We fit out commercial buildings and need a wall-mounted 600 A three-phase panelboard that divides one feeder among bolt-on breakers.
Our contractors now hang a separate surge protector beside each panel; we want it built in.

1. 1,000 a year; factory cost at most €2,600 without breakers and dead front, which we supply.
2. 480Y/277 V, four wires, 60 Hz, 42 kA fault current (88 kA peak). Indoors, to UL 67, UL 50 and UL 1449. Joints rise 65 K at most.
3. Bare live parts: 25.4 mm through air between phases and to earthed metal, 50.8 mm over surfaces between phases.
4. Small breakers, to 150 A, 25 N each: eight three-pole, and two two-pole that use the outer poles of the same case. Poles at 34.925 mm; M5 line terminals; M4 fixings 126.5 mm away and 12 mm nearer the wall.
5. Two three-pole breakers to 400 A, 80 N each: poles at 46 mm; M8 line terminals; M5 fixings 206.5 mm away and 15 mm nearer the wall.
6. The dead front weighs 80 N and hangs on four M6 points at 502 x 1264.5 mm, 290 mm from the wall.
7. At most 760 wide, 2,500 high and 420 mm deep when shut; 180 kg. Wall anchors: M10 at 254 x 2,058 mm.
8. Conduits enter at the top: three 3 in, two 2 in, one 1¼ in, two 1 in, three ¾ in. The feeder has two cables a pole, to 500 kcmil.
9. The cabinet goes up and gets its conduits first; the live parts follow, and must come out again with the conduits in place.
10. Users reach the breakers through a lockable door. With everything fitted, a 12.5 mm probe touches nothing live. The whole front opens at least 150 degrees.
11. Surge protection in all seven modes, at least 65 kA each, with status lamps and a counter. It switches off while the branches stay on, and is changed from the front.

We have sheet-metal, welding, painting, machining, busbar and assembly shops, and regular suppliers of castings, mouldings, extrusions, forgings, pressings, plating, turned parts and circuit boards.

**Design reasoning**

### The fault sizes the bars, not the 600 A

At the usual 1.55 A/mm² for copper, 600 A needs 387 mm². The 88 kA peak asks for more. With bars 82.55 mm apart, thin conductors would see 2e-7 x 0.866 x 88,000² / 0.08255 = 16.2 N/mm; the shape of tall bars brings that to about 14.4 N/mm.

I take bars of 8 x 80 mm on five supports, at most 355.6 mm apart. The moment at the middle support is about 172 N m, an estimate still to be tested. The section there passes through a 20 mm support hole and a 6.5 mm bolt square: 8²/6 x (80 - 20 - 6.5) = 571 mm³, so 301 MPa. Hard copper with 250 MPa proof stress may go to 1.5 x 250 = 375 MPa. Half-hard, at 180 MPa, may only go to 270 and fails.

### Layout: what was weighed

| Choice | Alternative | Why it loses |
|---|---|---|
| Bars on edge | Bars flat | Stronger against the fault, and fits 760 mm. But it needs 3 x 80 + 4 x 25.4 = 342 mm between rails instead of 286, and separate posts for every bar at every support. On edge, one rod clamps all three. |
| Five supports | Three, 538.5 mm apart | 14.4 x 538.5² / 8 = 522 N m, or 914 MPa |
| Surge module on a tray above the bars | On edge in a side gutter | Even at 760 mm the gutter is about 150 wide; the 98 mm case leaves about 50 for branch wires |
| Galvanised box, riveted | Welded and painted | A 2.26 m box would need welding and a pass through the paint line; the cost limit decides |
| Aluminium neutral and lugs | Copper | Copper is kept mainly for the phases, again for cost. The 8 x 76 neutral bar runs at 600/608 = 1 A/mm² |

### Three strap shapes for 28 pads

Each small breaker pole gets a 4 x 16 mm copper strap: 150/64 = 2.3 A/mm². Straps for the left and right columns share a bolt, stacked on the bar's left face. The bars' left faces therefore stand 4 mm, one strap thickness, to the right of a symmetrical position. The joint between two stacked straps then lies at -82.55, 0 and +82.55 mm, and the same short, long and centre straps serve both columns when turned round.

Heavy straps are 8 x 32 mm: 400/256 = 1.6 A/mm². At 8 mm thick, their foot on the middle bar is centred on the panel, so both large breakers also share one set of shapes.

### Rails that the bus stack sets apart

The bars, moulded insulators and spacers fill the 286 mm between two rails. Five M10 rods clamp them, each in one continuous insulating sleeve. Mouldings vary in length, so the rails' feet have slots with 2 mm of play each way; the tray's screw slots follow by 1.75, and must grow to match.

The rails sit on two cross supports, held to four box studs by wing nuts. Once its cables are off, the interior lifts out after four wing nuts and the nut of one neutral jumper, and the conduits stay.

### Lugs that are always live

Conduits come from the top, so the main lugs do too, within the door's opening. A polycarbonate shroud and a cover with two screws enclose them. The cover slides off with the feeder in place.

The bars overhang their last support by 157.5 mm. Alone, that end would see 14.4 x 157.5²/2 = 179 N m on 485 mm³, or 368 MPa, with almost nothing left for the cables' pull. A laminate brace ties the three lugs together, so that their forces cancel in it. It leaves 58.5 mm of surface between phases.

### A surge module that comes out whole

Two 40 kA varistors in each of seven modes give 80 kA. A four-pole disconnect feeds them through three copper links. The module leaves from the front after three load bolts, one neutral screw and four nuts on outside feet.

### Pieces and processes

| Pieces | Material | Process, and what it asks |
|---|---|---|
| Box, rails, cross supports | Galvanised steel DX51D, 2 and 2.5 | Turret and folding; relief cuts end clear of bends |
| Posts, single brackets, tray, surge case | Same, 1.5 to 3; bracket legs 4 | Laser and folding |
| Twin brackets, 10,000 a year | Same, 2.5 | Progressive die |
| Front, door, stile | Steel DC01, 2.5 | Cut, stile folded, powder coated |
| Phase bars | Copper ETP, hard | Laser, both faces ground, joints silvered |
| Straps | Copper ETP | Bent, then drilled and tapped in a jig |
| Insulators, spacers | BMC | Compression moulded, with draft |
| Rod and pillar sleeves | Filament-wound GRP | Sawn |
| Lugs, neutral block, ground bar | Aluminium 6061-T6 | Sawn extrusion, drilled, tinned |
| Neutral bar | Aluminium 6101-T6 | Laser, drilled, tinned |
| Shroud, liner, barriers, neutral sheet | PC V0, PP V0, vulcanised fibre | Steel-rule die; some folded |
| Monitor housing | PC-ABS V0 | Injection moulded without slides |

Bought: disconnect, varistors, surge fuses, counter, hinges, latch, catches, strain reliefs and fasteners.

### Order of assembly

1. Rivet the box walls at their corners, then to the back. Fit the neutral's sheet and insulator, and the ground bar.
2. Lay one rail on its side with the rods upright; stack sleeves, mouldings and bars; add the second rail and clamp.
3. Add cross supports, straps, barriers, posts, lugs, brace and brackets.
4. Fit the surge tray with its disconnect, then barrier and shroud.
5. Screw in the neutral bar; lower the interior onto its studs; connect the neutral jumper; close the lug cover.
6. Fit the surge module from the front, then the painted front.

### Check against the brief

| Need | Verdict |
|---|---|
| 1 Cost | Not costed; the cost must be worked out against the €2,600 before release. Riveted galvanised box and aluminium neutral serve it |
| 2 Fault, heat, UL | Missed by the surge leads until they are fused, as worked out below; the rest is to be tested. Bars are worked out at 301 of 375 MPa. At the outer supports only 8 x 45.5 = 364 mm² remains, 1.65 A/mm², and small straps run at 2.3 and heavy ones at 1.56. All exceed the usual 1.55, and must grow if their joints rise over 65 K |
| 3 Spacing | Missed in places. Lugs are 28.5 apart. Bars are 25.5 from the back and 26 from the cross supports, but the play of rods, sleeves and insulators can take 0.9 off both, so their lower edge must rise. But bare small pads stand 18.9 apart and heavy pads 14, and rely on the breakers' walls. One lug is 23 from a rail, with a barrier between. The tray passes 12.5 above the bars, behind its liner. The disconnect's terminals stand 16 apart, with barriers between, but the path under these is only 22, and the line lugs reach 1.5 past them, 19 apart. Neutral metal comes within 16.7 of the back and 13 of a pillar on the tray, so a 0.8 mm sheet covers the back there, and a GRP sleeve the pillar. The neutral's base is centred under its bar, which keeps the bar 26 from the base's screws; 4 mm to one side would leave 22. Inside the surge module, phase terminals stand 7.5 from earthed screws, 13 from the case and 23 from each other, and the fuses of two phases 15.4 apart. Fixed barriers must stand between the module's phases and between pads, where they must clear the breakers' own walls; insulating sheet inside the module's case; and nylon posts and screws in the module, with a fixing still to be worked out, as nylon can't be pressed into the case like the metal posts. Wherever the path round a barrier, old or new, is then still under 25.4, or under 50.8 over a surface between phases, the barrier must grow or the parts move apart. Surfaces: met at brace (58.5) and bar supports (74.5), missed on the module's board (23) |
| 4, 5 Breakers | Places met: 28 small pads, six heavy; fixings 182 - 55.5 = 126.5 and 131.5 + 75 = 206.5 away. These move with the rails, by up to 2, which must be held to the play of the breakers' holes. Four small pads come taped over, until a breaker needs them; their screws, and the M4 screws of two places, aren't in the model yet |
| 6 Dead front | Points met: 502 x 1264.5 at 290. The 80 N bends each post with 20 x 255 / 43 mm³ = 118 MPa across its screw holes; the sag is to be tested |
| 7 Size, mass | Size met: 691 x 2261 x 377 over stile and hinge. Anchors met. Mass estimated at 145 kg; to be weighed. Breakers and dead front add 490 N, or 50 kg, which makes 195: the buyer must say whether the 180 includes them, and if so 15 kg must come off |
| 8 Entries | Met: eleven holes. The second 2 in hole lies in front of the first, 89 from it and 118 from the nearest 3 in hole, which leaves room for the locknuts. Two 3 in holes are only 108 apart; their locknuts' size must be checked, and the holes moved apart if these meet. Cables met: two 22 mm barrels a pole |
| 9 Interior | Met. The neutral bar is delivered with the interior, so that it too follows the conduits. Two screws and a bolt hold it, all reached from the front |
| 10 Access | Front 178 degrees, met; it needs about 605 mm of clear wall on the right. Lockable door, met. Probe to be tested; the bare neutral bar and lug, beside the shroud and within the door's opening, need a cover unless the dead front hides them, and a lug port with only one cable must be blanked |
| 11 Surge | Rated at 80 kA a mode by its varistors; to be tested. Lamps, counter, switching and changing from the front: met |

One hazard remains: no fuse lies ahead of the disconnect. Its 35 mm² leads bear (115 x 35)² = 16e6 A²s, against 42,000² / 120 = 14.7e6 for half a cycle without offset. A half wave with the 88 kA peak brings 88,000² / 240 = 32e6, so the upstream device must limit the fault. We don't choose that device, so each lead must start at a surge-rated, current-limiting fuse on its bar that lets through less than 16e6 A²s, and no more than the disconnect bears, yet outlasts the module's own fuse, so that a new module works without opening the panel's live parts; its room and cost have to be worked out.

The model that follows has neither these fuses nor the parts that the pads, the disconnect and the surge module still need for their spacings. Both hold up its release.

design.py (build123d, millimetres) builds the pieces and their assembly, and ends with product, the parts list, where each made piece names the folder of its shop programs. Its other words: bodies: what moves as one, the first standing still; joins: how the copies of a body hold; joints: a tree, each at 0 in the pose drawn; after: joints that move first; holds_by: the pair that keeps a setting, or hand, or load; stops: copies that meet at the end of a range; order: each copy with the way it comes from, and how far; show: about six seconds of the product at work; stands: false if it is held, hung or bolted down; mounted: what a wall, door or bench holds; in_place: wound, tied or threaded where it sits; carries: the load of its use; yearly: how many are made in a year; spec: the ratings, loads, sizes and flows of such a product; tools: tool points with their payload; harnesses: wires and cables with their ends, holds and runs, cut to length. Part 1 of 5:

FILE: design.py
"""Bolt-on three-phase power panelboard, 600 A, 480Y/277 V, with a switched surge protector.

 +y is its top end."""
from itertools import pairwise
from math import asin, atan, cos, degrees, radians, tan

from build123d import *


CLEARANCE = {4: 4.5, 5: 5.5, 6: 6.6, 8: 9, 10: 10.5}  # ISO 273 holes, by screw
FRAME_THREAD, FIXING_THREAD = 6, 5  # of the frame's own screws; of what is screwed to box, rails and tray
CLINCH_HOLE = {5: 6.4, 6: 8.7}  # for clinch nuts, by thread; they lie behind the sheet
WELD_D, WELD_DENT = 7, 0.2  # the mark that a spot weld leaves

# ---------------------------------------------------------------- box
BOX_W, BOX_L, BOX_D = 686, 2261, 362
BOX_T = 2
BEND_R, WALL_R = 2, 2.5  # inside radius of the steel folds; of the box's flanges
FLANGE = 19
CORNER_GAP = 0.3
BOSS_H, BOSS_D, BOSS_HOLE = 5, 30, 11
BOSS_GRID = (254, 2058)
FLOOR = BOSS_H + BOX_T  # z of the back's inner face
RIM = BOSS_H + BOX_D  # z of the front flanges
WALL_H = RIM - FLOOR
SEAM = 11  # rivets and front screws, from the outside of the walls
RIVET_D, RIVET_HOLE = 4, 4.2
RIVET_SLOT = (5.4, 4.4)  # in the outer sheet, under the rivet's head: 0.8 of play each way across the bends, 0.3 along them
SIDE_RIVET_ROW, END_RIVET_ROW, FRONT_SCREW_ROW = (16, 146.5), (6, 125), (7, 368.3)  # count, pitch
CORNER_RIVETS = (60, 300)
CONDUITS = [(-214, 88, 90), (-106, 86, 90), (107, 166, 90), (-5, 61, 44), (61, 56, 35), (113, 57, 35), (162, 54, 28),
            (228, 76, 61), (225, 165, 61), (286, 58, 28), (290, 108, 28)]  # x, height, diameter
GUTTER_X, GUTTER_STUD_Y = (191, 311), 1092  # fixings for a neutral kit in either gutter
GUTTER_STUD, SPARE_STUD = (6, 25), (8, 25)  # thread, length; clinched in from behind
SPARE_HOLE = 6
SPARE_HOLES = ([(s * x, y) for s in (-1, 1) for x in (242, 310) for y in (-863, -1075)]
               + [(x, y) for x in (-311, 191, 311) for y in (780, 828, 876)] + [(-191, 780), (-191, 913)])

# ---------------------------------------------------------------- interior frame
PITCH = 34.925  # one pole space, 1 3/8 in
MID_Y = -84.5  # middle of the interior
LAST_ROW = 16  # pole spaces to each side of the middle one
STUD_X, STUD_Y = 283, (LAST_ROW + 0.5) * PITCH
STUD_D, STUD_L = 10, 16
STUD_SHOULDER_D, STUD_SPIGOT_D, STUD_RELIEF = 20, 8, (7.7, 3.8)
STUD_HEX, STUD_HEAD = 8.1, (12, 2)  # its hole in the back, and the head riveted behind it
FRAME_T = 2.5
CROSS_TOP = 21
CROSS_L, CROSS_IN, CROSS_OUT = 597, 32, 41  # length; its edges, inward and outward of the studs
CROSS_EAR_X, CROSS_EAR_H = 190, 25  # ears for the posts and end barriers
CROSS_HOLE, CROSS_HOLES = 5, [(135, -13), (135, 23), (242, -13)]
CROSS_SQUARE, CROSS_SQUARE_Y, STUD_HOLE = 12, 4, 11.5
EAR_SCREW_Z = 14
END_Y = STUD_Y + CROSS_OUT
RAIL_L = 1219
RAIL_X, RAIL_OUT = 143, 224.5  # inner face of the web, outer face of the upstand
RAIL_FOOT, RAIL_NOTCH = 29, 57
SHELF_Z, TAB_Z = 101, 125
TAB_X, TAB_W = 212.7, 19
TAB_COLLAR, SHELF_COLLAR = 2, 1.5  # drawn down round the tapped holes
TAB_ROWS = [k + 0.5 for k in range(-LAST_ROW - 1, LAST_ROW + 1)]
RAIL_SLOT, RAIL_SLOT_Z = (14, 4), 110.5
RAIL_SCREW_X, RAIL_SCREW_Y = 162, (-13, 22)
RAIL_FOOT_SLOT = (10, CLEARANCE[FRAME_THREAD])  # the bus stacks set the rails apart; each rail may stand 2 in or out
SHELF_HOLE_X, SHELF_END_HOLES = 182, (545, 566)
POST_X, POST_W, POST_T, POST_TOP = 251, 42, 3, 290
POST_TAB_W, POST_TAB_L, POST_STUD_Y, POST_STUD = 25, 24, 15, (6, 18)
POST_NECK, POST_CHAMFER, POST_SCREW_PITCH, POST_HOLES = 20, 6, 22, (40, 80)
BARRIER_W, BARRIER_TOP, BARRIER_T, BARRIER_SCREW_X = 444, 130, 1.5, 205
BAR_PLAY = 2  # where the bars pass the top barrier
VENT_HOLE, VENT_HOLE_PITCH, VENT_HOLE_COUNT, VENT_HOLE_ROWS = 9.5, 25.4, 16, (58, 72, 86, 100, 114)
SHIELD_W, SHIELD_T, SHIELD_CROWN, SHIELD_ROW = 86, 0.8, 161, 7.5
FINGER_HOLE = (173, 19, 9)  # x, y, radius

# ---------------------------------------------------------------- bus
# 42 kA (88 kA peak) loads a bar with 14.4 N/mm. The worst section lies at the middle support, through a nest hole and a square:
# 172 N m on 571 mm3 are 301 MPa, of the 375 that IEC 60865 allows in hard copper with a proof stress of 250 MPa
BAR_TEMPER = "hard, R290 to EN 13599"  # which guarantees that proof stress
BAR_T, BAR_H, BAR_LOW = 8, 80, 32.5  # sized for that fault
BAR_TOP = BAR_LOW + BAR_H
BAR_PITCH = 82.55
BAR_FROM, BAR_TO = -580, 696  # from MID_Y
BAR_STEP_Y, BAR_STEP, BAR_STEP_R = 521, 14.5, 4  # the lower edge steps up to keep 25.4 from the cross supports
STRAP_T, STRAP_W, STRAP_R = 4, 16, 4
BAR_FACES = [STRAP_T + BAR_PITCH * i for i in (-1, 0, 1)]  # left faces of A, B and C, where the straps lie
BOLT_Z, STRAP_TAIL = 97, 11
STRAP_BOLT_D, HEAVY_BOLT_D, PAD_SCREW_D, NECK_PLAY = 6, 8, 5, 0.5
SUPPORT_Z, SUPPORTS = 66, (-538.5, -355.6, 0, 355.6, 538.5)
INSULATOR_D, INSULATOR_L, INSULATOR_LEAN = 35, 20, 0.4
NEST_D, NEST_PLAY, NEST_GAP = 20, 0.3, 0.4  # the gap lies between the noses of two insulators
SPACER_D, SPACER_BORE, SPACER_DRAFT, SPACER_NOTCH = 32, 14, 0.6, (10, 4)
SLEEVE_D, SLEEVE_BORE, SLEEVE_PLAY = 13.5, 10.5, 2  # it is short, so that the nuts clamp the stack
TIE_ROD_D, TIE_ROD_L = 10, 320
DRAFT = 1
TAPE_T, TAPE_PITCH, TAPE_EDGE = 0.5, 11.5, (1, 0.2)  # the edge of each turn: wide, proud
TAPE_ENDS = {"short": 41, "long": 6, "centre": 4, "heavy": 30}  # left bare before the strap's foot or last knee

# twin positions for small breakers
KIT_ROWS = (5, 2, -1, -4, -7)
A_ROWS = [k + 1 for k in KIT_ROWS]
B_ROWS = [KIT_ROWS[0] - 1, *KIT_ROWS[1:]]  # the top position is strapped for two poles
C_ROWS = [k - 1 for k in KIT_ROWS[1:]]
TAPED_ROWS = (6, 4, 2, -8)  # unused pads of the right column
PAD_Z, PAD_IN, PAD_SCREW_X, PAD_OUT = 212, 39, 55.5, 68.5
SHORT_KNEES, LONG_KNEES, CENTRE_KNEE = (190, 140), (162, 127), 122  # z of the bends
BRACKET_T, BRACKET_Z, BRACKET_W, BRACKET_LOW = FRAME_T, 200, 65, 100
BRACKET_TIP, BRACKET_STEP, BRACKET_NOSE_W = 169, 186, 52
BRACKET_FOOT_W, BRACKET_FOOT_L = 48, 20
BRACKET_SCREW_X, BRACKET_HOLE_X, BRACKET_HOLE, BRACKET_SLOT_AT, BRACKET_SLOT = 182, 217, 3, (210, -7), (7, 14)
MOUNT_THREAD, MOUNT_SCREW_L, MOUNT_SCREW_IN = 4, 70, 4  # parked loose in the brackets until breakers are fitted
MOUNT_COLLAR = 1.5
MOUNT_SCREW_KITS = [(1, k) for k in KIT_ROWS] + [(-1, KIT_ROWS[i]) for i in (0, 1, 4)]  # side, row

# single positions for large breakers
HEAVY_T = 2 * STRAP_T  # the foot on B lies on the panel's middle, so that both positions have the same hole pattern
HEAVY_W, HEAVY_R, HEAVY_PITCH = 32, 8, 46
HEAVY_ROWS = {-1: -10.5, 1: -14.5}  # side of the pads: row of the middle pole
HEAVY_PAD_Z, HEAVY_RUN_Z = 205, 146
HEAVY_REACH, HEAVY_PAD_L, HEAVY_BOLT = 158, 46, 26.5  # from the upright to the foot on B, the pad's tip and its bolt
SINGLE_Z, SINGLE_W, SINGLE_TIP, SINGLE_HOLE_X, SINGLE_THREAD = 190, 68, 31, 75, 5
LEG_T, LEG_W, LEG_X, LEG_FLANGE, LEG_TOE = 4, 45, 150, 60, 10
LEG_WELD_X, LEG_WELD_PITCH, LEG_WELD_D = 131, 22, 14

# main lugs: NEMA two-hole pad, holes 14.3 at 44.45
LUG_Y, LUG_Z, LUG_L, LUG_W, LUG_H, LUG_FIN = 659, 80, 74, 54, 46, 16
LUG_LIFT, LUG_OFFSET = 2, 21  # the barrels stand to the right of their bar, so that phase A's cables pass beside the neutral block
NEMA_HOLE, NEMA_PITCH = 14.3, 44.45
BARREL_D, BARREL_PITCH, BARREL_Z, CABLE_SCREW, CABLE_SCREW_L = 22, 26, 14, 20, 30
LUG_TAIL, PROFILE_R = 18, 1.5  # the tang below its holes; corners of the extrusions
BRACE_L, BRACE_H, BRACE_T, BRACE_Z = 200, 30, 8, 96  # ties the ends of the three lugs together
BRACE_THREAD, BRACE_TAPPED = 8, 20

# the main lugs are always live and lie within the door's opening: a shroud and a screwed cover shut them in
SHROUD_T, SHROUD_X, SHROUD_L = 2, (-96, 149), 123  # middles of its side walls, and of its end wall from the surge tray
SHROUD_LOW, SHROUD_CORNER_TOP, SHROUD_END_TOP, SHROUD_PLAY, SHROUD_RELIEF = 10, 145, 154, 1, 7
SHROUD_FLANGE, SHROUD_RIVET_OUT, SHROUD_RIVET_Z = 22, 13, 166
SHROUD_TAB_L, SHROUD_TAB_Z, CABLE_PORT = 7, (38, 54), 26  # its tabs stand in the top barrier; two cables fill each port
LUG_COVER_KNEE, LUG_COVER_SLOPE, LUG_COVER_LAP, LUG_COVER_HOLE = 82, 45, 3, 6.6
LUG_COVER_TAB, LUG_COVER_SLOT, LUG_COVER_SLIDE = (20, 4), (22, 6), 8.3  # its tabs slide down the slope into the end wall
LEDGE_L, LEDGE_NUT_Y = 22, 12.5  # folded out of the tray, for the cover's screws
FLAP_L, FLAP_TOP = 21, 135  # folded out of the top barrier, over the bars between it and the tray

# ---------------------------------------------------------------- neutral and earth
BASE_AT, BASE_SIZE, BASE_H = (-133, 819), (144, 46), 30  # centred under the bar, to keep 25.4 from the base's screws
NEUTRAL_SHEET = (-205, -61), (545, 842)  # its edges; it lies on the back, behind the neutral and under the base
BASE_EAR_H, BASE_SEAT_W, BASE_WALL, BASE_SCREW_PITCH = 9, 88, (10, 38), 120
BASE_ROOF, BASE_POCKET, BASE_POCKET_PITCH, BASE_POCKET_Y = 6, (36, 32), 42, -2
NEUTRAL_LEFT, NEUTRAL_W, NEUTRAL_T, NEUTRAL_END = -171, 76, 8, 824
NEUTRAL_L, NEUTRAL_TAIL = 169, (36, 270)
NEUTRAL_TOP = FLOOR + BASE_H + NEUTRAL_T
NEUTRAL_BOLT_X, NEUTRAL_BOLT_Y, NEUTRAL_THREAD, NEUTRAL_TAPPED = -111, [812 - 34 * i for i in range(4)], 8, 20
NEUTRAL_POST_AT, NEUTRAL_POST_D, NEUTRAL_POST_GRIP = (-153, 568), 24, (30, 12)
NEUTRAL_POST_THREAD, NEUTRAL_POST_INSERT = 6, 10.5
NEUTRAL_TAP_AT, NEUTRAL_TAP_D, NEUTRAL_EAR = (-124, NEUTRAL_POST_AT[1]), 6, (59, 28)  # the surge jumper's own bolt
BLOCK_LEFT, BLOCK_END, BLOCK_L = -148, 822, 128
# each step: left edge, right edge, height, screw, bore, first screw from the end, pitch, count
BLOCK_STEPS = [(0, 27, 28, 12, 14, 16, 29.5, 4), (27, 47, 50, 10, 11, 10, 24.5, 5), (47, 58, 64, 6, 7, 10, 18, 7)]
BLOCK_SINK = 1.3  # countersinks, in screw diameters
# the neutral lug is turned toward the top left, past the block: its cables have 220 to bend in
NEUTRAL_LUG_AT, NEUTRAL_LUG_TURN, NEUTRAL_LUG, NEUTRAL_LUG_FOOT = (-126, 636), 60, (52, 40, 48), (106, 12)
NEUTRAL_LUG_BOLT_D, NEUTRAL_LUG_FIX = 10, 80  # a through-bolt on each side of the barrels, its nut in front
NEUTRAL_LUG_SCREW_Y, NEUTRAL_BARREL_Z, NEUTRAL_BARREL_L = 4, 16, 32
GROUND_AT, GROUND_L, GROUND_W, GROUND_H, GROUND_FIX = (215, 643), 190, 20, 25, 170  # right of the feeder's lanes
# each kind of way: count, pitch, bore, its height, screw; the two large ones take the earths of two parallel feeders
BRANCH_WAYS, FEEDER_WAYS = (12, 10, 7, 15, 6), (2, 136, 11, 10, 10)
GROUND_STUD, BOND_STUD, INSULATOR_STUD = (8, 40), (5, 15), (NEUTRAL_POST_THREAD, 10)  # for ground bar, bonding lug and neutral post
BOND_LUG_AT = (122, 742)  # for the bonding jumper of a branch conduit
BOX_LUG_W, BOX_LUG_H, BOX_LUG_TANG, BOX_LUG_REACH, BOX_LUG_TOE = 17, 20, 4, 19, 8
BOX_LUG_BORE, BOX_LUG_BORE_Z, BOX_LUG_THREAD = 9, 8, 8
BOX_LUG_SCREW_L, BOX_LUG_PINCH = 12, 10  # the screw's tip stands where it squeezes a 35 mm2 wire

# ---------------------------------------------------------------- surge assembly
TRAY_T, TRAY_Y, TRAY_L, TRAY_W = 2, 378, 260, 444
TRAY_TOP = TAB_Z + TRAY_T
TRAY_WALL_X, TRAY_WALL_H, TRAY_LIP = (-154, 216), 62, 10
TRAY_EAR_Y, TRAY_NOTCH = (254, 494), (-209, 307)  # the notch's inner corner
TRAY_ROWS = (11.5, 15.5)
TRAY_SLOT = (8.5, CLEARANCE[FIXING_THREAD])  # follows the rails
TRAY_LUG_AT = (-170, 287)
TRAY_STUD, CASE_STUD = (4, 12), (5, 12)
FEED_ASIDE, FEED_Y = 32, 268  # each feed lead rises through the tray beside its own bar
FEED_BUSHING = dict(hole=15.9, flats=14.3, head=19, proud=7.5, length=18.5, cord=9.2)  # strain reliefs
LEAD_BUSHING = dict(hole=12, flats=10.8, head=15, proud=6.4, length=16, cord=6)
CASE_GROMMET, LINK_GROMMET = (10, 7, 14), (25, 18, 30)  # hole, bore, flange
TAP_ROW = 7  # the tap joints lie under the bus shield, which springs out
# tube lugs of the leads at the bars, in the case and at the neutral bar, as crimped down on their strands
TAP_LUG = dict(stud=6, palm=16, t=2.5, neck=9, drop=0, taper=8, barrel=15, d=11, bore=7)
CASE_LUG = dict(stud=5, palm=11, t=2, neck=8, drop=0, taper=5, barrel=9, d=6.8, bore=3.8)
RETURN_LUG = {**CASE_LUG, "stud": NEUTRAL_TAP_D, "neck": 11, "drop": 2}
# the module's neutral terminal stands on two insulators on the tray, behind the disconnect
NEUTRAL_LINK_X, NEUTRAL_LINK_W, NEUTRAL_LINK_L, NEUTRAL_LINK_T, NEUTRAL_LINK_FIX, NEUTRAL_LINK_PITCH = -100, 16, 76, 5, 56, 18
LINER_T, LINER_RIGHT, LUG_BARRIER_TOP = 0.8, 200, POST_TOP - 1  # the barrier ends under the dead front
LINER_RIVET_X, LINER_RIVET_Z, LINER_FAR_H = (-142, 155), {-1: 172, 1: 139}, 22  # heights by end
LUG_BARRIER_CORNER = (18, 40)  # its top corners are cut off: wide, high
PUSH_RIVET_HOLE = 4
SWITCH_AT, SWITCH_W, SWITCH_L, SWITCH_H = (-116, 334), 84, 168, 33
PILLAR_H, PILLAR_FLATS, PILLAR_TAPPED = 100, 8, 12  # the switch's face closes its window in the dead front; the handle stands before it
SWITCH_Z = TRAY_TOP + PILLAR_H
HEAD_Y, HEAD_L, HEAD_H = 15.5, 91, 61  # the raised mechanism
SWITCH_FIX_X, SWITCH_FIX = 32, ((-71, 28), (52, 57))  # y and height of the screw seats
POLE_PITCH = 36
POLES = [-45 + POLE_PITCH * i for i in range(4)]
TERMINAL_Z, TERMINAL_X, TERMINAL, TERMINAL_THREAD = 10, 56, (28, 20, 3), 5
TERMINAL_IN, CHEEK = 4, (30, 18)  # a cheek round each terminal: long, high
PHASE_BARRIER = (44, 2, 42)
LINK_T, LINK_W, LINK_R, LINK_TOE, LINK_KNEE = 3, 16, 3, 7, 19  # taped copper links from the switch into the surge module
LINK_BARE = (11, 8)  # from the hole at each end to the tape
BOOT_X, BOOT_Z, BOOT_T, BOOT_R, BOOT_BARB = (-9.8, 23), (-8, 9.4), 1.4, 3, 0.7  # over each load bolt, from its terminal's hole
SHAFT_AT, SHAFT_D, SHAFT_L, SHAFT_CAM = (-14, -2), 10, 16, (8, 15, 4)
HANDLE_SIDE = [(0, 5), (58, 5), (58, 20), (44, 20), (12, 12), (0, 12)]  # the lever sweeps over the dead front
HANDLE_W, HANDLE_HUB, HANDLE_POINTER, SEAL_HOLE_Y = 16, (24, 12), [(6, -8), (16, 0), (6, 8)], 30
DIAL, DIAL_AT, DIAL_COLLAR = (54, 66), (-13.5, 4.5), 38
COVER_W, COVER_RING, COVER_RING_Y, COVER_SLOTS = 46, 22, -54, (-37, -32, -27)  # over the fourth pole
HEAD_SLOT_Y, SWITCH_SLOT, AUX_WINDOW = 41, (2.5, 6), ((-10, -5), (40, 50))
SWITCH_THROW = 90
CASE_AT, CASE_W, CASE_L, CASE_H, CASE_T = (91, 389), 228, 218, 98, 1.5
CASE_TOP = TRAY_TOP + CASE_H
CASE_TAB, CASE_TAB_GAP, CASE_RIVET_IN, CASE_RIVET_H = 20, 0.05, 12, (25, 65)
LID_FLANGE, LID_SCREW_DROP, LID_SCREW_PITCH, LID_SIDE_SCREWS = 15, 8.5, 152, (-95, -46, -10, 55)  # two lie between the links
TAPPING_HOLE, TAPPING_PILOT = 4, 2.8  # for the 3.5 screws of lid and monitor
LID_PLAY, LID_SCREW_HOLE = 0.3, 4.5  # on each side, for one bend of the lid and one of the case
CASE_FIX, FOOT_W, FOOT_L, FOOT_T = (246, 188), 18, 17, 1.5  # four feet outside the case: the module lifts out whole
CORNER_POSTS, RETURN_POST, BOARD_POST_H = (186, 180), (-43, 49), 16
BOARD_T, POWER_BOARD_T, POWER_BOARD, STANDOFF_D = 1.6, 2.4, (202, 196), 7.1
VARISTOR, VARISTOR_X, VARISTOR_PITCH = (37, 12, 45), (-43, -4, 35), 26
VARISTOR_TABS, VARISTOR_BLADE, VARISTOR_SLOT = (-12, 12), (6.5, 0.6), (7.6, 1.2)  # flat tabs in plated slots
BOARD_R, POWER_BOARD_HOLE, MONITOR_BOARD_HOLE, POWER_PIN_HOLE, LAMP_PIN_HOLE = 3, 4.3, 3.2, 1.8, 0.9
FUSE_D, FUSE_L, FUSE_CAP, FUSE_LIFT, FUSE_TAB = 20.6, 57.2, 12.7, 4, (12, 1.5)  # class J size, on solder tabs
FUSE_X, FUSE_BLADE, FUSE_SLOT = -55, (8, 1.5), (10, 2)
POWER_PIN = (1.5, 4)
BOARD_TERMINAL, BOARD_TERMINAL_TAPPED, TERMINAL_PIN_PITCH = (13, 13, 10), 9, 5.08
INLET_X, RETURN_X, EARTH_Y, RETURN_Y = -93, -60, 38, 60  # board terminals of the phases; of earth and neutral
EARTH_STUD_AT = (EARTH_Y, 72)  # on the case's left wall
SIGNAL_Y, SIGNAL_H, NOTCH_Y = -42, 70, 4  # where the monitor lead enters the case and the monitor
MONITOR_AT, MONITOR_WALL, MONITOR_R = (120, 381), 2.5, 8
MONITOR_BASE, MONITOR_WAIST, MONITOR_HEAD = (147, 202, 31), (134, 194, 53), (125, 186, 63)
MONITOR_EDGE_R = 1.5
MONITOR_FILLET, MONITOR_BLEND, MONITOR_STEP_R, PIN_DRAFT = 0.8, 1.4, 3, 0.6  # inside
MONITOR_FIX, MONITOR_COUNTERBORE, MONITOR_PILOT = (139, 172), (4.2, 15), 3.1
MONITOR_BOSS_D, BOARD_BOSS_D, BOARD_PILOT, LEAD_NOTCH = 6.6, 6, 2.5, (10, 10)
SOUND_SLOT, SOUND_SLOT_X = (3, 8), (28, 36, 44)  # in the far wall, for the horn
FACE_SIZE, FACE_R, FACE_T, LAMP_HOLE, BUTTON_HOLE = (118, 180), 5, 0.8, 5.4, 7
COUNTER_AT, COUNTER_BEZEL, COUNTER_CUT = (-26, 66), (48, 24, 4), (45, 22.2)
COUNTER_WINDOW, COUNTER_KEY = ((-20, 11), (-6, 5)), ((14, 20), (-4, 1))
ROCKER_AT, ROCKER_BEZEL, ROCKER_CUT = (-33, 38), (21, 15, 2), (19.2, 12.9)
ROCKER_W, ROCKER_SIDE = 10, [(-8.3, 2), (8.3, 2), (8.3, 5.1), (-8.3, 3)]
PHASE_LAMPS, ALARM_LAMP = [(32, 52 * i) for i in (1, 0, -1)], (-35, 10)
BARB = 0.6  # of counter and rocker
BUTTON_AT, BUTTON_D, BUTTON_L, BUTTON_TRAVEL = (-35, -15), 3.5, 11.5, 0.3
BUTTON_BODY, BUTTON_Z, BUTTON_COLLAR, BUTTON_PIN = (6, 6, 3.5), 1.5, (5, 1), (0.6, 0.7, 5)
BUTTON_PINS, BUTTON_PIN_HOLE = (6.5, 4.5), 1.1
MONITOR_BOARD, MONITOR_BOARD_NOTCH, MONITOR_BOSS_H, LAMP_LIFT = (110, 170), (4, 24), 7.5, 2
MONITOR_BOARD_FIX = [(-47, -77), (47, -77), (47, 77), (-47, -2), (12, 20)]
SENSE_SOCKET_AT, LEAD_SOCKET_AT, PANEL_SOCKET_AT = (94, SIGNAL_Y), (2, NOTCH_Y), (21, 30)  # plug sockets of the boards
COUNTER_DEPTH, ROCKER_BODY, ROCKER_DEPTH, ROCKER_TAB, ROCKER_TABS = 28, 11, 17.1, (0.8, 4.8), 7
MONITOR_BOARD_Z = MONITOR_HEAD[2] - MONITOR_WALL - MONITOR_BOSS_H

# ---------------------------------------------------------------- front, as when shut, from its inner face
FRONT_T = 2.5
FRONT_OPEN, DOOR_OPEN = 178.2, 177
FRONT_HOLE = 8
FRONT_SEAM_Y, FRONT_SEAM_W = 124, 1  # across the inner face, from hinge to hinge
FRONT_MARK_Y, FRONT_MARK_PITCH = -862, 254  # two round dimples in that face, above the lower hood
STILE_HOLE, STILE_RETURN = 7, 25
HINGE_X, HINGE_Z, HINGE_GAP = 303, 4.8, 5.5
FRONT_HINGE = dict(knuckles=87, knuckle=25.4, barrel=10, pin=7, leaf=19, t=1.5, rise=HINGE_Z, welds=(15, 152.4))
DOOR_HINGE_X, DOOR_HINGE_Z, DOOR_HINGE_GAP = 177.8, 2.8, 3.5
DOOR_HINGE = dict(knuckles=110, knuckle=12.7, barrel=6, pin=3.6, leaf=16, t=1.2, rise=DOOR_HINGE_Z, welds=(11, 127))
DOOR_W, DOOR_L, DOOR_GAP = 2 * (DOOR_HINGE_X - DOOR_HINGE_GAP), 1419, 1.5
STOP_T, STOP_W, STOP_X, STOP_Y, END_STOP_L = 2, 25, -164, 699, 381
SIDE_STOP_WELDS, END_STOP_WELDS, STOP_WELD_OUT = (11, 135), (3, 178), 5  # count, pitch; outward of the strip's middle
HOOD_W, HOOD_L, HOOD_H, HOOD_T, HOOD_Y = 470, 131, 52, 1.5, 959
HOOD_FLANGE, HOOD_LIP, HOOD_WELDS = 22, 26, (496, 100)
BAFFLE_W, BAFFLE_H, BAFFLE_FLANGE, BAFFLE_Y, BAFFLE_WELDS = 446, 38, 20, 905, (3, 210)
SLOT_SIZE, SLOT_PITCH, SLOT_COUNT, SLOT_Y = (60, 6), (70, 14), (6, 7), 966
CLIP_X, CLIP_W, CLIP_L, CLIP_H, CLIP_CHAMFER = 220, 47, 30, 14, 5
CLIP_HOLE, CLIP_HOLE_Y = 4, -21
CLIP_GAP, CLIP_RAMP = 0.7, 20  # the gap is more than the hinge's end play; the leg leans back as a ramp, in degrees
LATCH_X, LATCH, LATCH_TRAVEL = -148, (22, 84, 16), 6
LATCH_GRIP = STOP_T + 0.5  # room for the stop's paint and tolerance
LATCH_SLIDE, LATCH_LIP = 6, (5, 2.5)  # it is slid home behind the door
KEEPER_W, KEEPER_T, KEEPER_LAP, KEEPER_NOSE = 14, 3, 8, 2  # screwed on from behind, it fills the room to slide back
KEEPER_HOLE, KEEPER_PILOT = 3.2, (2.4, 9)
LATCH_POCKETS = [(22, (-38, 14), 4), (6, (-16, 10), 7)]  # in its back: wide, from and to, deep
BOLT_Y, BOLT_W, BOLT_REACH, LOCK_Y, LOCK_D = 24, 16, 20, -30, 17
BOLT_LOW = -14  # a long bevel, so that the stop pushes the bolt back as the door shuts
LATCH_BEZEL, FINGER_PULL, LOCK_CAM, KEYWAY = (38, 92, 1.5), (-6, 2, 8), (10, 20, 2), (2, 8, 12)
CATCH_X, CATCH_Y, CATCH_D, CATCH_SQUARE, PAWL_L, PAWL_W, PAWL_T = -141, 508, 8, 5.5, 27, 16, 2
PAWL_KNEES, PAWL_R = (-8, -12), 5
WAVE_H, WAVE_GAP = 0.5, 0.9  # the wave washer flat, and its room before painting
PAWL_PLAY, PAWL_LEAD, CATCH_HEAD, CATCH_SLOT = 0.2, 1.4, (16, 3.5), 1.8
POCKET_Y, POCKET, POCKET_SEAM, POCKET_DEPTH = 487, (110, 202, 1), 4, 135  # seamed across, so that the card stands out of it
CARD = (94, 147, 0.4)


# ---------------------------------------------------------------- sizes that follow from those above
def row(k):
    """y of pole space k, counted from the middle of the interior."""
    return MID_Y + k * PITCH


def spaced(count, pitch):
    """Evenly spaced places about 0."""
    return [pitch * (i - (count - 1) / 2) for i in range(count)]


def corners(size, at=(0, 0)):
    return [(at[0] + i * size[0] / 2, at[1] + j * size[1] / 2) for i in (-1, 1) for j in (-1, 1)]


BOX_RELIEF, WALL_RELIEF, FRAME_RELIEF = WALL_R + 1.5 * BOX_T, BEND_R + 1.5 * BOX_T, BEND_R + 1.6 * FRAME_T  # cuts end clear of the bends
SIDE_RIVETS, END_RIVETS, FRONT_SCREWS = spaced(*SIDE_RIVET_ROW), spaced(*END_RIVET_ROW), spaced(*FRONT_SCREW_ROW)
SIDE_SEAMS = [(s * (BOX_W / 2 - SEAM), y) for s in (-1, 1) for y in SIDE_RIVETS]
END_SEAMS = [(x, s * (BOX_L / 2 - SEAM)) for s in (-1, 1) for x in END_RIVETS]
SEAM_RIVETS = SIDE_SEAMS + END_SEAMS
STUDS = corners((2 * STUD_X, 2 * STUD_Y), (0, MID_Y))
GUTTER_STUDS = [(s * x, GUTTER_STUD_Y) for s in (-1, 1) for x in GUTTER_X]
SPARE_STUDS = [(s * STUD_X, STUD_Y - MID_Y) for s in (-1, 1)]
STUD_SHOULDER_H = CROSS_TOP - FRAME_T - FLOOR
SHIELD_R = (RAIL_OUT - FRAME_T / 2) ** 2 / (2 * (SHIELD_CROWN - RAIL_SLOT_Z)) + (SHIELD_CROWN - RAIL_SLOT_Z) / 2
SHIELD_END_X, SHIELD_TAB_X, SHIELD_TAB_W = RAIL_OUT - FRAME_T - 0.2, RAIL_OUT + 3, RAIL_SLOT[0] - 0.4
POST_SCREW_X = (POST_X - POST_SCREW_PITCH / 2, POST_X + POST_SCREW_PITCH / 2)
LUG_SEAT = BAR_TOP + LUG_LIFT - LUG_Z
BARRELS = [LUG_OFFSET + x for x in spaced(2, BARREL_PITCH)]
BRACE_BOLT_AT = (LUG_FIN / 2, LUG_L / 2, BRACE_Z - LUG_Z)  # in the end of a lug's tang
BASE_SCREWS = [(BASE_AT[0] + s * BASE_SCREW_PITCH / 2, BASE_AT[1]) for s in (-1, 1)]
GROUND_STUDS = [(GROUND_AT[0], GROUND_AT[1] + y) for y in spaced(2, GROUND_FIX)]
BLOCK_BOLTS = [(NEUTRAL_BOLT_X - BLOCK_LEFT, y - BLOCK_END) for y in NEUTRAL_BOLT_Y]
NEUTRAL_LUG_BOLTS = [(x, 0) for x in spaced(2, NEUTRAL_LUG_FIX)]
TRAY_SCREWS = [(s * TAB_X, row(k)) for s in (-1, 1) for k in TRAY_ROWS]
PILLARS = [(SWITCH_AT[0] + s * SWITCH_FIX_X, SWITCH_AT[1] + y) for y, _ in SWITCH_FIX for s in (-1, 1)]
TRAY_STUDS = PILLARS + corners(CASE_FIX, CASE_AT)
CASE_RIVETS = [(e * (CASE_L / 2 - CASE_RIVET_IN), z) for e in (-1, 1) for z in CASE_RIVET_H]
TRAY_END, LEDGE_Z = TRAY_Y + TRAY_L / 2, TAB_Z + TRAY_WALL_H
LUG_BARRIER_Y = TRAY_END - TRAY_T
SHROUD_RIVETS = [(x + s * SHROUD_RIVET_OUT, SHROUD_RIVET_Z) for s, x in zip((-1, 1), SHROUD_X)]  # x, z; they hold the lug barrier too
LUG_MIDDLES = [x + BAR_T + LUG_OFFSET for x in BAR_FACES]
BETWEEN_LUGS = [x + BAR_PITCH / 2 for x in LUG_MIDDLES[:-1]]
LEDGE_NUTS = [(x, LEDGE_NUT_Y) for x in BETWEEN_LUGS]
NEUTRAL_LINK_Y, NEUTRAL_LINK_TOP = CASE_AT[1] + RETURN_Y - NEUTRAL_LINK_PITCH / 2, TRAY_TOP + BASE_H + NEUTRAL_LINK_T
NEUTRAL_LINK_POSTS = [(NEUTRAL_LINK_X, NEUTRAL_LINK_Y + y) for y in spaced(2, NEUTRAL_LINK_FIX)]
JUMPER_ENTRY = (NEUTRAL_TAP_AT[0] - RETURN_LUG["neck"] - RETURN_LUG["d"] / 2, NEUTRAL_LINK_TOP + CASE_LUG["d"] / 2)  # x, z in the tray's far wall
FEED_HOLES = [(x - FEED_ASIDE, FEED_Y) for x in BAR_FACES]
BETWEEN_POLES = [y + POLE_PITCH / 2 for y in POLES[:-1]]
INLET_Y = [SWITCH_AT[1] + y - CASE_AT[1] for y in POLES[1:]]  # each phase runs straight on from its pole
BOARD_TERMINALS = [(RETURN_X, EARTH_Y), *((INLET_X, y) for y in INLET_Y), (RETURN_X, RETURN_Y)]
BOARD_POSTS = [*corners(CORNER_POSTS), *((INLET_X, y + POLE_PITCH / 2) for y in INLET_Y[:-1]), RETURN_POST]
BOARD_TOP = BOARD_POST_H + POWER_BOARD_T
BOARD_TERMINAL_TOP = BOARD_TOP + BOARD_TERMINAL[2]
LINK_ENTRIES = [(y, BOARD_TERMINAL_TOP + LINK_T / 2) for y in INLET_Y]  # y and height, in the case's left wall
RETURN_ENTRY = (RETURN_Y, BOARD_TERMINAL_TOP + CASE_LUG["d"] / 2)
*PHASE_ROWS, RETURN_ROW = spaced(7, VARISTOR_PITCH)  # two varistors for each of the seven modes
VARISTORS = [(x, y) for y in PHASE_ROWS for x in VARISTOR_X[1:]] + [(x, RETURN_ROW) for x in VARISTOR_X[:2]]
FUSES, FUSE_CAPS = [(FUSE_X, y) for y in INLET_Y], spaced(2, FUSE_L - FUSE_CAP)  # one fuse for each phase
LAMPS = [*PHASE_LAMPS, ALARM_LAMP]
TERMINAL_PINS = [(x, y) for x in spaced(2, 2 * TERMINAL_PIN_PITCH) for y in spaced(3, TERMINAL_PIN_PITCH)]
LAMP_PINS = (-1.27, 1.27)
STILE_X = BOX_W / 2 - SEAM
CATCHES = [(CATCH_X, CATCH_Y), (CATCH_X, -CATCH_Y)]
KEEPER_AT = ((LATCH[0] - KEEPER_LAP) / 2, 0, LATCH_POCKETS[0][2] - LATCH[2])  # its screw, on the floor of the latch's pocket
CARD_Y = POCKET_Y + POCKET[1] / 2 - POCKET_DEPTH + CARD[1] / 2

UP = (Align.CENTER, Align.CENTER, Align.MIN)
DOWN = (Align.CENTER, Align.CENTER, Align.MAX)


# ================================================================ sketches used by several pieces
def fold(plane, line, t, r=BEND_R):
    """Section of a folded sheet: line is its middle, t its thickness, r the inside radius."""
    points = [Vector(p) for p in line]
    ways = [(b - a).normalized() for a, b in pairwise(points)]
    normals = [Vector(-w.Y, w.X) for w in ways]
    mitres = [normals[0], *((m + n) / (1 + m.dot(n)) for m, n in pairwise(normals)), normals[-1]]
    turns = [a.cross(b).Z for a, b in pairwise(ways)]
    faces = {side: [p + m * (side * t / 2) for p, m in zip(points, mitres)] for side in (1, -1)}
    with BuildSketch(plane) as section:
        with BuildLine():
            Polyline(*faces[-1], *reversed(faces[1]), close=True)
        make_face()
        for side, knees in faces.items():
            for knee, turn in zip(knees[1:], turns):
                fillet(section.vertices().sort_by_distance(knee)[0], r if side * turn > 0 else r + t)
    return section.sketch


def before(a, b, distance):
    """The point on the way from a to b that lies distance short of b."""
    return Vector(b) + (Vector(a) - Vector(b)).normalized() * distance


def spots(plane, places, d):
    """Circles of diameter d at places on plane."""
    with BuildSketch(plane) as circles:
        with Locations(*places):
            Circle(d / 2)
    return circles.sketch


def slots(plane, places, size, turn=0):
    """Round-ended slots of size (long, wide) at places on plane."""
    with BuildSketch(plane) as holes:
        with Locations(*places):
            SlotOverall(*size, rotation=turn)
    return holes.sketch


def patch(plane, u, v):
    """The rectangle from u[0] to u[1] and v[0] to v[1] on plane."""
    with BuildSketch(plane) as area:
        with Locations((sum(u) / 2, sum(v) / 2)):
            Rectangle(abs(u[1] - u[0]), abs(v[1] - v[0]))
    return area.sketch


def bushing_holes(plane, places, hole, flats, **_):
    """Round holes with two flats, which keep strain reliefs from turning."""
    with BuildSketch(plane) as holes:
        with Locations(*places):
            Circle(hole / 2)
            Rectangle(2 * hole, flats, mode=Mode.INTERSECT)
    return holes.sketch


def quarter_turn(plane, width, reach):
    """The room that a cam sweeps between +y and -x; its two straight sides are the stops."""
    with BuildSketch(plane) as room:
        with Locations((width / 2, -width / 2)):
            Rectangle(2 * reach, 2 * reach, align=(Align.MAX, Align.MIN))
        Circle(reach, mode=Mode.INTERSECT)
    return room.sketch


# ================================================================ box
def make_back():
    """Origin: the middle of its inner face."""
    with BuildPart() as back:
        Box(BOX_W, BOX_L, BOX_T, align=DOWN)
        with Locations(*corners(BOSS_GRID)):  # wall bosses
            with Locations((0, 0, -BOX_T)):
                Cone(BOSS_D / 2, BOSS_D / 2 + BOSS_H, BOSS_H, align=DOWN)
            Cone(BOSS_D / 2, BOSS_D / 2 + BOSS_H, BOSS_H, align=DOWN, mode=Mode.SUBTRACT)
            Hole(BOSS_HOLE / 2)
        for places, d in ((SPARE_HOLES, SPARE_HOLE), (BASE_SCREWS, CLINCH_HOLE[FIXING_THREAD]),
                          (GUTTER_STUDS, GUTTER_STUD[0]), (SPARE_STUDS, SPARE_STUD[0]), (GROUND_STUDS, GROUND_STUD[0]),
                          ([BOND_LUG_AT], BOND_STUD[0]), ([NEUTRAL_POST_AT], INSULATOR_STUD[0])):
            with Locations(*places):
                Hole(d / 2)
        with BuildSketch():
            with Locations(*STUDS):
                RegularPolygon(STUD_HEX / 2, 6, major_radius=False, rotation=90)
        extrude(amount=-BOX_T, mode=Mode.SUBTRACT)
        for places, turn in ((SIDE_SEAMS, 0), (END_SEAMS, 90)):
            extrude(slots(Plane.XY, places, RIVET_SLOT, turn), -BOX_T, mode=Mode.SUBTRACT)
    return back.part


def wall_section(plane):
    """The channel that all four walls share; its outside lies at 0."""
    t = BOX_T / 2
    return fold(plane, [(-FLANGE, t), (-t, t), (-t, WALL_H - t), (-FLANGE, WALL_H - t)], BOX_T, WALL_R)


def make_side_wall():
    with BuildPart() as wall:
        extrude(wall_section(Plane.XZ), BOX_L / 2 - FLANGE - CORNER_GAP, both=True)
        extrude(patch(Plane.YZ, (-BOX_L / 2, BOX_L / 2), (BOX_RELIEF, WALL_H - BOX_RELIEF)), -BOX_T)
        extrude(spots(Plane.XY, [(-SEAM, y) for y in SIDE_RIVETS], RIVET_HOLE), BOX_T, mode=Mode.SUBTRACT)
        extrude(spots(Plane.XY.offset(WALL_H), [(-SEAM, y) for y in FRONT_SCREWS], CLINCH_HOLE[FIXING_THREAD]), -BOX_T, mode=Mode.SUBTRACT)
        ends = [(s * (BOX_L / 2 - SEAM), z) for s in (-1, 1) for z in CORNER_RIVETS]
        extrude(slots(Plane.YZ, ends, RIVET_SLOT, 90), -BOX_T, mode=Mode.SUBTRACT)
    return wall.part


def make_bottom_wall():
    tab = BOX_W / 2 - 1.5 * BOX_T
    with BuildPart() as wall:
        extrude(wall_section(Plane.YZ), BOX_W / 2 - BOX_T - WALL_RELIEF, both=True)
        tabs = [(-tab, -FLANGE), (-tab, -BOX_T / 2), (tab, -BOX_T / 2), (tab, -FLANGE)]
        extrude(fold(Plane.XY.offset(WALL_H / 2), tabs, BOX_T), WALL_H / 2 - BOX_RELIEF, both=True)
        for z in (0, WALL_H - BOX_T):  # the flanges run on over the corners
            extrude(patch(Plane.XY.offset(z), (-BOX_W / 2, BOX_W / 2), (-FLANGE, -BOX_RELIEF)), BOX_T)
        extrude(spots(Plane.XY, [(x, -SEAM) for x in END_RIVETS], RIVET_HOLE), BOX_T, mode=Mode.SUBTRACT)
        extrude(spots(Plane.XY.offset(WALL_H), [(0, -SEAM)], CLINCH_HOLE[FIXING_THREAD]), -BOX_T, mode=Mode.SUBTRACT)
        extrude(spots(Plane.YZ, [(-SEAM, z) for z in CORNER_RIVETS], RIVET_HOLE), BOX_W, both=True, mode=Mode.SUBTRACT)
    return wall.part


def make_top_wall():
    with BuildPart() as wall:
        add(make_bottom_wall())
        with BuildSketch(Plane.XZ):  # holes for conduit of 3, 2, 1 1/4, 1 and 3/4 in trade size
            for x, z, d in CONDUITS:
                with Locations((x, z)):
                    Circle(d / 2)
        extrude(amount=BOX_T, mode=Mode.SUBTRACT)
    return wall.part


def make_shoulder_stud():
    """Riveted into the back: its spigot swells into the hexagonal hole, so that the wing nut can't turn it."""
    neck_d, neck_l = STUD_RELIEF
    with BuildPart() as stud:
        Cylinder(STUD_SHOULDER_D / 2, STUD_SHOULDER_H, align=UP)
        with Locations((0, 0, STUD_SHOULDER_H + STUD_L)):
            Cylinder(neck_d / 2, STUD_L, align=DOWN)
            Cylinder(STUD_D / 2, STUD_L - neck_l, align=DOWN)  # M10
        chamfer(stud.edges().sort_by(Axis.Z)[-1], 1)
        with BuildSketch():
            RegularPolygon(STUD_HEX / 2, 6, major_radius=False, rotation=90)
        extrude(amount=-BOX_T)
        with Locations((0, 0, -BOX_T)):
            Cylinder(STUD_HEAD[0] / 2, STUD_HEAD[1], align=DOWN)
        fillet(stud.edges().sort_by(Axis.Z)[0], 1)
    return stud.part


# ================================================================ interior frame
def make_cross_support():
    """Origin: on its top face between the studs; +y is outward."""
    t = FRAME_T / 2
    with BuildPart() as support:
        line = [(t - CROSS_IN, FLOOR - CROSS_TOP), (t - CROSS_IN, -t), (CROSS_OUT - t, -t), (CROSS_OUT - t, CROSS_EAR_H)]
        extrude(fold(Plane.YZ, line, FRAME_T), CROSS_L / 2, both=True)
        gap = patch(Plane.XY, (-CROSS_EAR_X, CROSS_EAR_X), (CROSS_OUT - FRAME_RELIEF, CROSS_OUT))  # clears the bars
        extrude(gap, CROSS_EAR_H, both=True, mode=Mode.SUBTRACT)
        with BuildSketch():
            with Locations((-STUD_X, 0), (STUD_X, 0)):
                Circle(STUD_HOLE / 2)
            with Locations(*[(s * x, y) for s in (-1, 1) for x, y in CROSS_HOLES]):
                Circle(CROSS_HOLE / 2)
            with Locations(*[(s * RAIL_SCREW_X, y) for s in (-1, 1) for y in RAIL_SCREW_Y]):
                Circle(CLINCH_HOLE[FRAME_THREAD] / 2)
            with Locations((0, CROSS_SQUARE_Y)):
                Rectangle(CROSS_SQUARE, CROSS_SQUARE)
        extrude(amount=-FRAME_T, mode=Mode.SUBTRACT)
        ears = [(s * x, EAR_SCREW_Z) for s in (-1, 1) for x in (BARRIER_SCREW_X, *POST_SCREW_X)]
        extrude(spots(Plane.XZ.offset(-CROSS_OUT), ears, CLINCH_HOLE[FRAME_THREAD]), FRAME_T, mode=Mode.SUBTRACT)
    return support.part

def make_rail():
    """Origin: the foot of the web's inner face, at half length."""
    t, wide, tab = FRAME_T / 2, RAIL_OUT - RAIL_X, TAB_X - RAIL_X
    shelf, top, tip = SHELF_Z - CROSS_TOP, TAB_Z - CROSS_TOP, TAB_X - RAIL_X - TAB_W / 2
    with BuildPart() as rail:
        line = [(RAIL_FOOT, t), (t, t), (t, shelf - t), (wide - t, shelf - t), (wide - t, top - t), (wide - FRAME_RELIEF, top - t)]
        extrude(fold(Plane.XZ, line, FRAME_T), RAIL_L / 2, both=True)
        with BuildSketch(Plane.XY.offset(top)):  # a tapped tab at each pole space
            with Locations(*[(tab, k * PITCH) for k in TAB_ROWS]):
                Circle(TAB_W / 2)
                Rectangle(TAB_W, TAB_W, align=(Align.MIN, Align.CENTER))
            with Locations(*[(tab, s * (STUD_Y + RAIL_L / 2) / 2) for s in (-1, 1)]):
                Rectangle(TAB_W, RAIL_L / 2 - STUD_Y)
            with Locations((tip - 1, 0)):
                Rectangle(wide - FRAME_RELIEF - tip + 1, RAIL_L, align=(Align.MIN, Align.CENTER), mode=Mode.INTERSECT)
        extrude(amount=-FRAME_T)
        for s in (-1, 1):  # notches let a socket reach the foot screws
            notch = patch(Plane.XY.offset(shelf), (0, RAIL_FOOT), (s * RAIL_L / 2, s * (RAIL_L / 2 - RAIL_NOTCH)))
            extrude(notch, -FRAME_RELIEF, mode=Mode.SUBTRACT)
        with BuildSketch(Plane.YZ.offset(wide)):  # slots for the tabs of shields
            with Locations(*[(k * PITCH, RAIL_SLOT_Z - CROSS_TOP) for k in range(-LAST_ROW, LAST_ROW + 1)]):
                Rectangle(*RAIL_SLOT)
        extrude(amount=-FRAME_T, mode=Mode.SUBTRACT)
        on_shelf = [(SHELF_HOLE_X - RAIL_X, s * y) for s in (-1, 1) for y in (*SHELF_END_HOLES, *(k * PITCH for k in HEAVY_ROWS.values()))]
        for level, collar, places in ((top, TAB_COLLAR, [(tab, k * PITCH) for k in TAB_ROWS]), (shelf, SHELF_COLLAR, on_shelf)):
            extrude(spots(Plane.XY.offset(level), places, FIXING_THREAD + FRAME_T), -FRAME_T - collar)
            extrude(spots(Plane.XY.offset(level), places, FIXING_THREAD), -FRAME_T - collar, mode=Mode.SUBTRACT)
        on_foot = [(RAIL_SCREW_X - RAIL_X, s * (STUD_Y + y)) for s in (-1, 1) for y in RAIL_SCREW_Y]
        extrude(slots(Plane.XY, on_foot, RAIL_FOOT_SLOT), FRAME_T, mode=Mode.SUBTRACT)
        extrude(spots(Plane.YZ, [(y, SUPPORT_Z - CROSS_TOP) for y in SUPPORTS], CLEARANCE[TIE_ROD_D]), FRAME_T, mode=Mode.SUBTRACT)
    return rail.part


def make_post():
    """The dead front hangs on the stud in its tab. Origin: between its screws, on the face that lies on the cross support."""
    top = POST_TOP - CROSS_TOP - EAR_SCREW_Z
    with BuildPart() as post:
        line = [(POST_T / 2, 0), (POST_T / 2, top - POST_T / 2), (POST_TAB_L, top - POST_T / 2)]
        extrude(fold(Plane.YZ, line, POST_T, POST_T), POST_TAB_W / 2, both=True)
        chamfer(post.edges().filter_by(Axis.Z).group_by(Axis.Y)[-1], POST_CHAMFER)
        extrude(patch(Plane.XZ, (-POST_W / 2, POST_W / 2), (-EAR_SCREW_Z, top - POST_NECK)), -POST_T)
        holes = [(-POST_SCREW_PITCH / 2, 0), (POST_SCREW_PITCH / 2, 0), *((0, z) for z in POST_HOLES)]
        extrude(spots(Plane.XZ, holes, CLEARANCE[FRAME_THREAD]), -POST_T, mode=Mode.SUBTRACT)
        extrude(spots(Plane.XY.offset(top), [(0, POST_STUD_Y)], POST_STUD[0]), -POST_T, mode=Mode.SUBTRACT)
    return post.part


def end_barrier(keep_clear):
    """Origin: between its screws. No vent lies within keep_clear of the middle."""
    level = CROSS_TOP + EAR_SCREW_Z
    vents = [(x, z - level) for n, z in enumerate(VENT_HOLE_ROWS) for x in spaced(VENT_HOLE_COUNT - n % 2, VENT_HOLE_PITCH)]
    with BuildPart() as barrier:
        extrude(patch(Plane.XZ, (-BARRIER_W / 2, BARRIER_W / 2), (-EAR_SCREW_Z, BARRIER_TOP - level)), -BARRIER_T)
        extrude(spots(Plane.XZ, [v for v in vents if abs(v[0]) >= keep_clear], VENT_HOLE), -BARRIER_T, mode=Mode.SUBTRACT)
        extrude(spots(Plane.XZ, [(-BARRIER_SCREW_X, 0), (BARRIER_SCREW_X, 0)], CLEARANCE[FRAME_THREAD]), -BARRIER_T, mode=Mode.SUBTRACT)
    return barrier.part


def make_bottom_barrier():
    return end_barrier(0)


def make_top_barrier():
    level, t, (left, right) = CROSS_TOP + EAR_SCREW_Z, BARRIER_T / 2, TRAY_WALL_X
    room, (low, high) = SHROUD_T / 2 + SHROUD_PLAY, SHROUD_TAB_Z
    with BuildPart() as barrier:
        add(end_barrier(RAIL_X))
        flap = [(t, BARRIER_TOP - level), (t, FLAP_TOP - level - t), (-FLAP_L, FLAP_TOP - level - t)]
        extrude(fold(Plane.YZ.offset((left + right) / 2), flap, BARRIER_T), (right - left) / 2, both=True)
        for x in SHROUD_X:  # for the shroud's tabs
            slot = patch(Plane.XZ, (x - room, x + room), (low - SHROUD_PLAY - level, high + SHROUD_PLAY - level))
            extrude(slot, -BARRIER_T, mode=Mode.SUBTRACT)
        for x in BAR_FACES:  # the bars pass on to the main lugs
            slot = patch(Plane.XZ, (x - BAR_PLAY, x + BAR_T + BAR_PLAY), (-EAR_SCREW_Z, BAR_TOP + BAR_PLAY - level))
            extrude(slot, -BARRIER_T, mode=Mode.SUBTRACT)
    return barrier.part


def make_bus_shield():
    """Flat fibre, sprung into an arch between the rails. Origin: midway between its tabs."""
    rise = SHIELD_CROWN - RAIL_SLOT_Z
    arch = Axis((0, 0, rise - SHIELD_R), (0, 1, 0))
    x, y, finger = FINGER_HOLE
    with BuildPart() as shield:
        for reach, width, places in ((SHIELD_END_X, SHIELD_W, [0]), (SHIELD_TAB_X, SHIELD_TAB_W, [-PITCH / 2, PITCH / 2])):
            half = degrees(asin(reach / SHIELD_R))
            with BuildSketch(Plane(Pos(arch.position) * Rot(0, -half, 0) * Plane.YZ.location)):
                with Locations(*[(along, SHIELD_R) for along in places]):
                    Rectangle(width, SHIELD_T)
            revolve(axis=arch, revolution_arc=2 * half)
        for side, align in ((-1, Align.MAX), (1, Align.MIN)):  # half-round finger holes
            with BuildSketch(Plane(Pos(arch.position) * Rot(0, side * degrees(asin(x / SHIELD_R)), 0) * Pos(0, y, SHIELD_R))):
                Circle(finger)
                Rectangle(finger, 2 * finger, align=(align, Align.CENTER), mode=Mode.INTERSECT)
            extrude(amount=2 * SHIELD_T, both=True, mode=Mode.SUBTRACT)
    return shield.part


def rail_bracket(top, tip, width):
    """A shelf for a breaker: its foot lies on the rail's tabs, its ears outside the rail. Origin: the rail's top outer edge."""
    t, high, gap = BRACKET_T / 2, top - TAB_Z, BRACKET_FOOT_W / 2 + BRACKET_T
    with BuildPart() as bracket:
        extrude(fold(Plane.XZ, [(t, BRACKET_LOW - TAB_Z), (t, high - t), (tip - RAIL_OUT, high - t)], BRACKET_T), width / 2, both=True)
        extrude(patch(Plane.YZ, (-gap, gap), (BRACKET_LOW - TAB_Z, FRAME_RELIEF)), BRACKET_T, mode=Mode.SUBTRACT)
        extrude(fold(Plane.XZ, [(t, high / 2), (t, t), (-BRACKET_FOOT_L, t)], BRACKET_T), BRACKET_FOOT_W / 2, both=True)
    return bracket.part
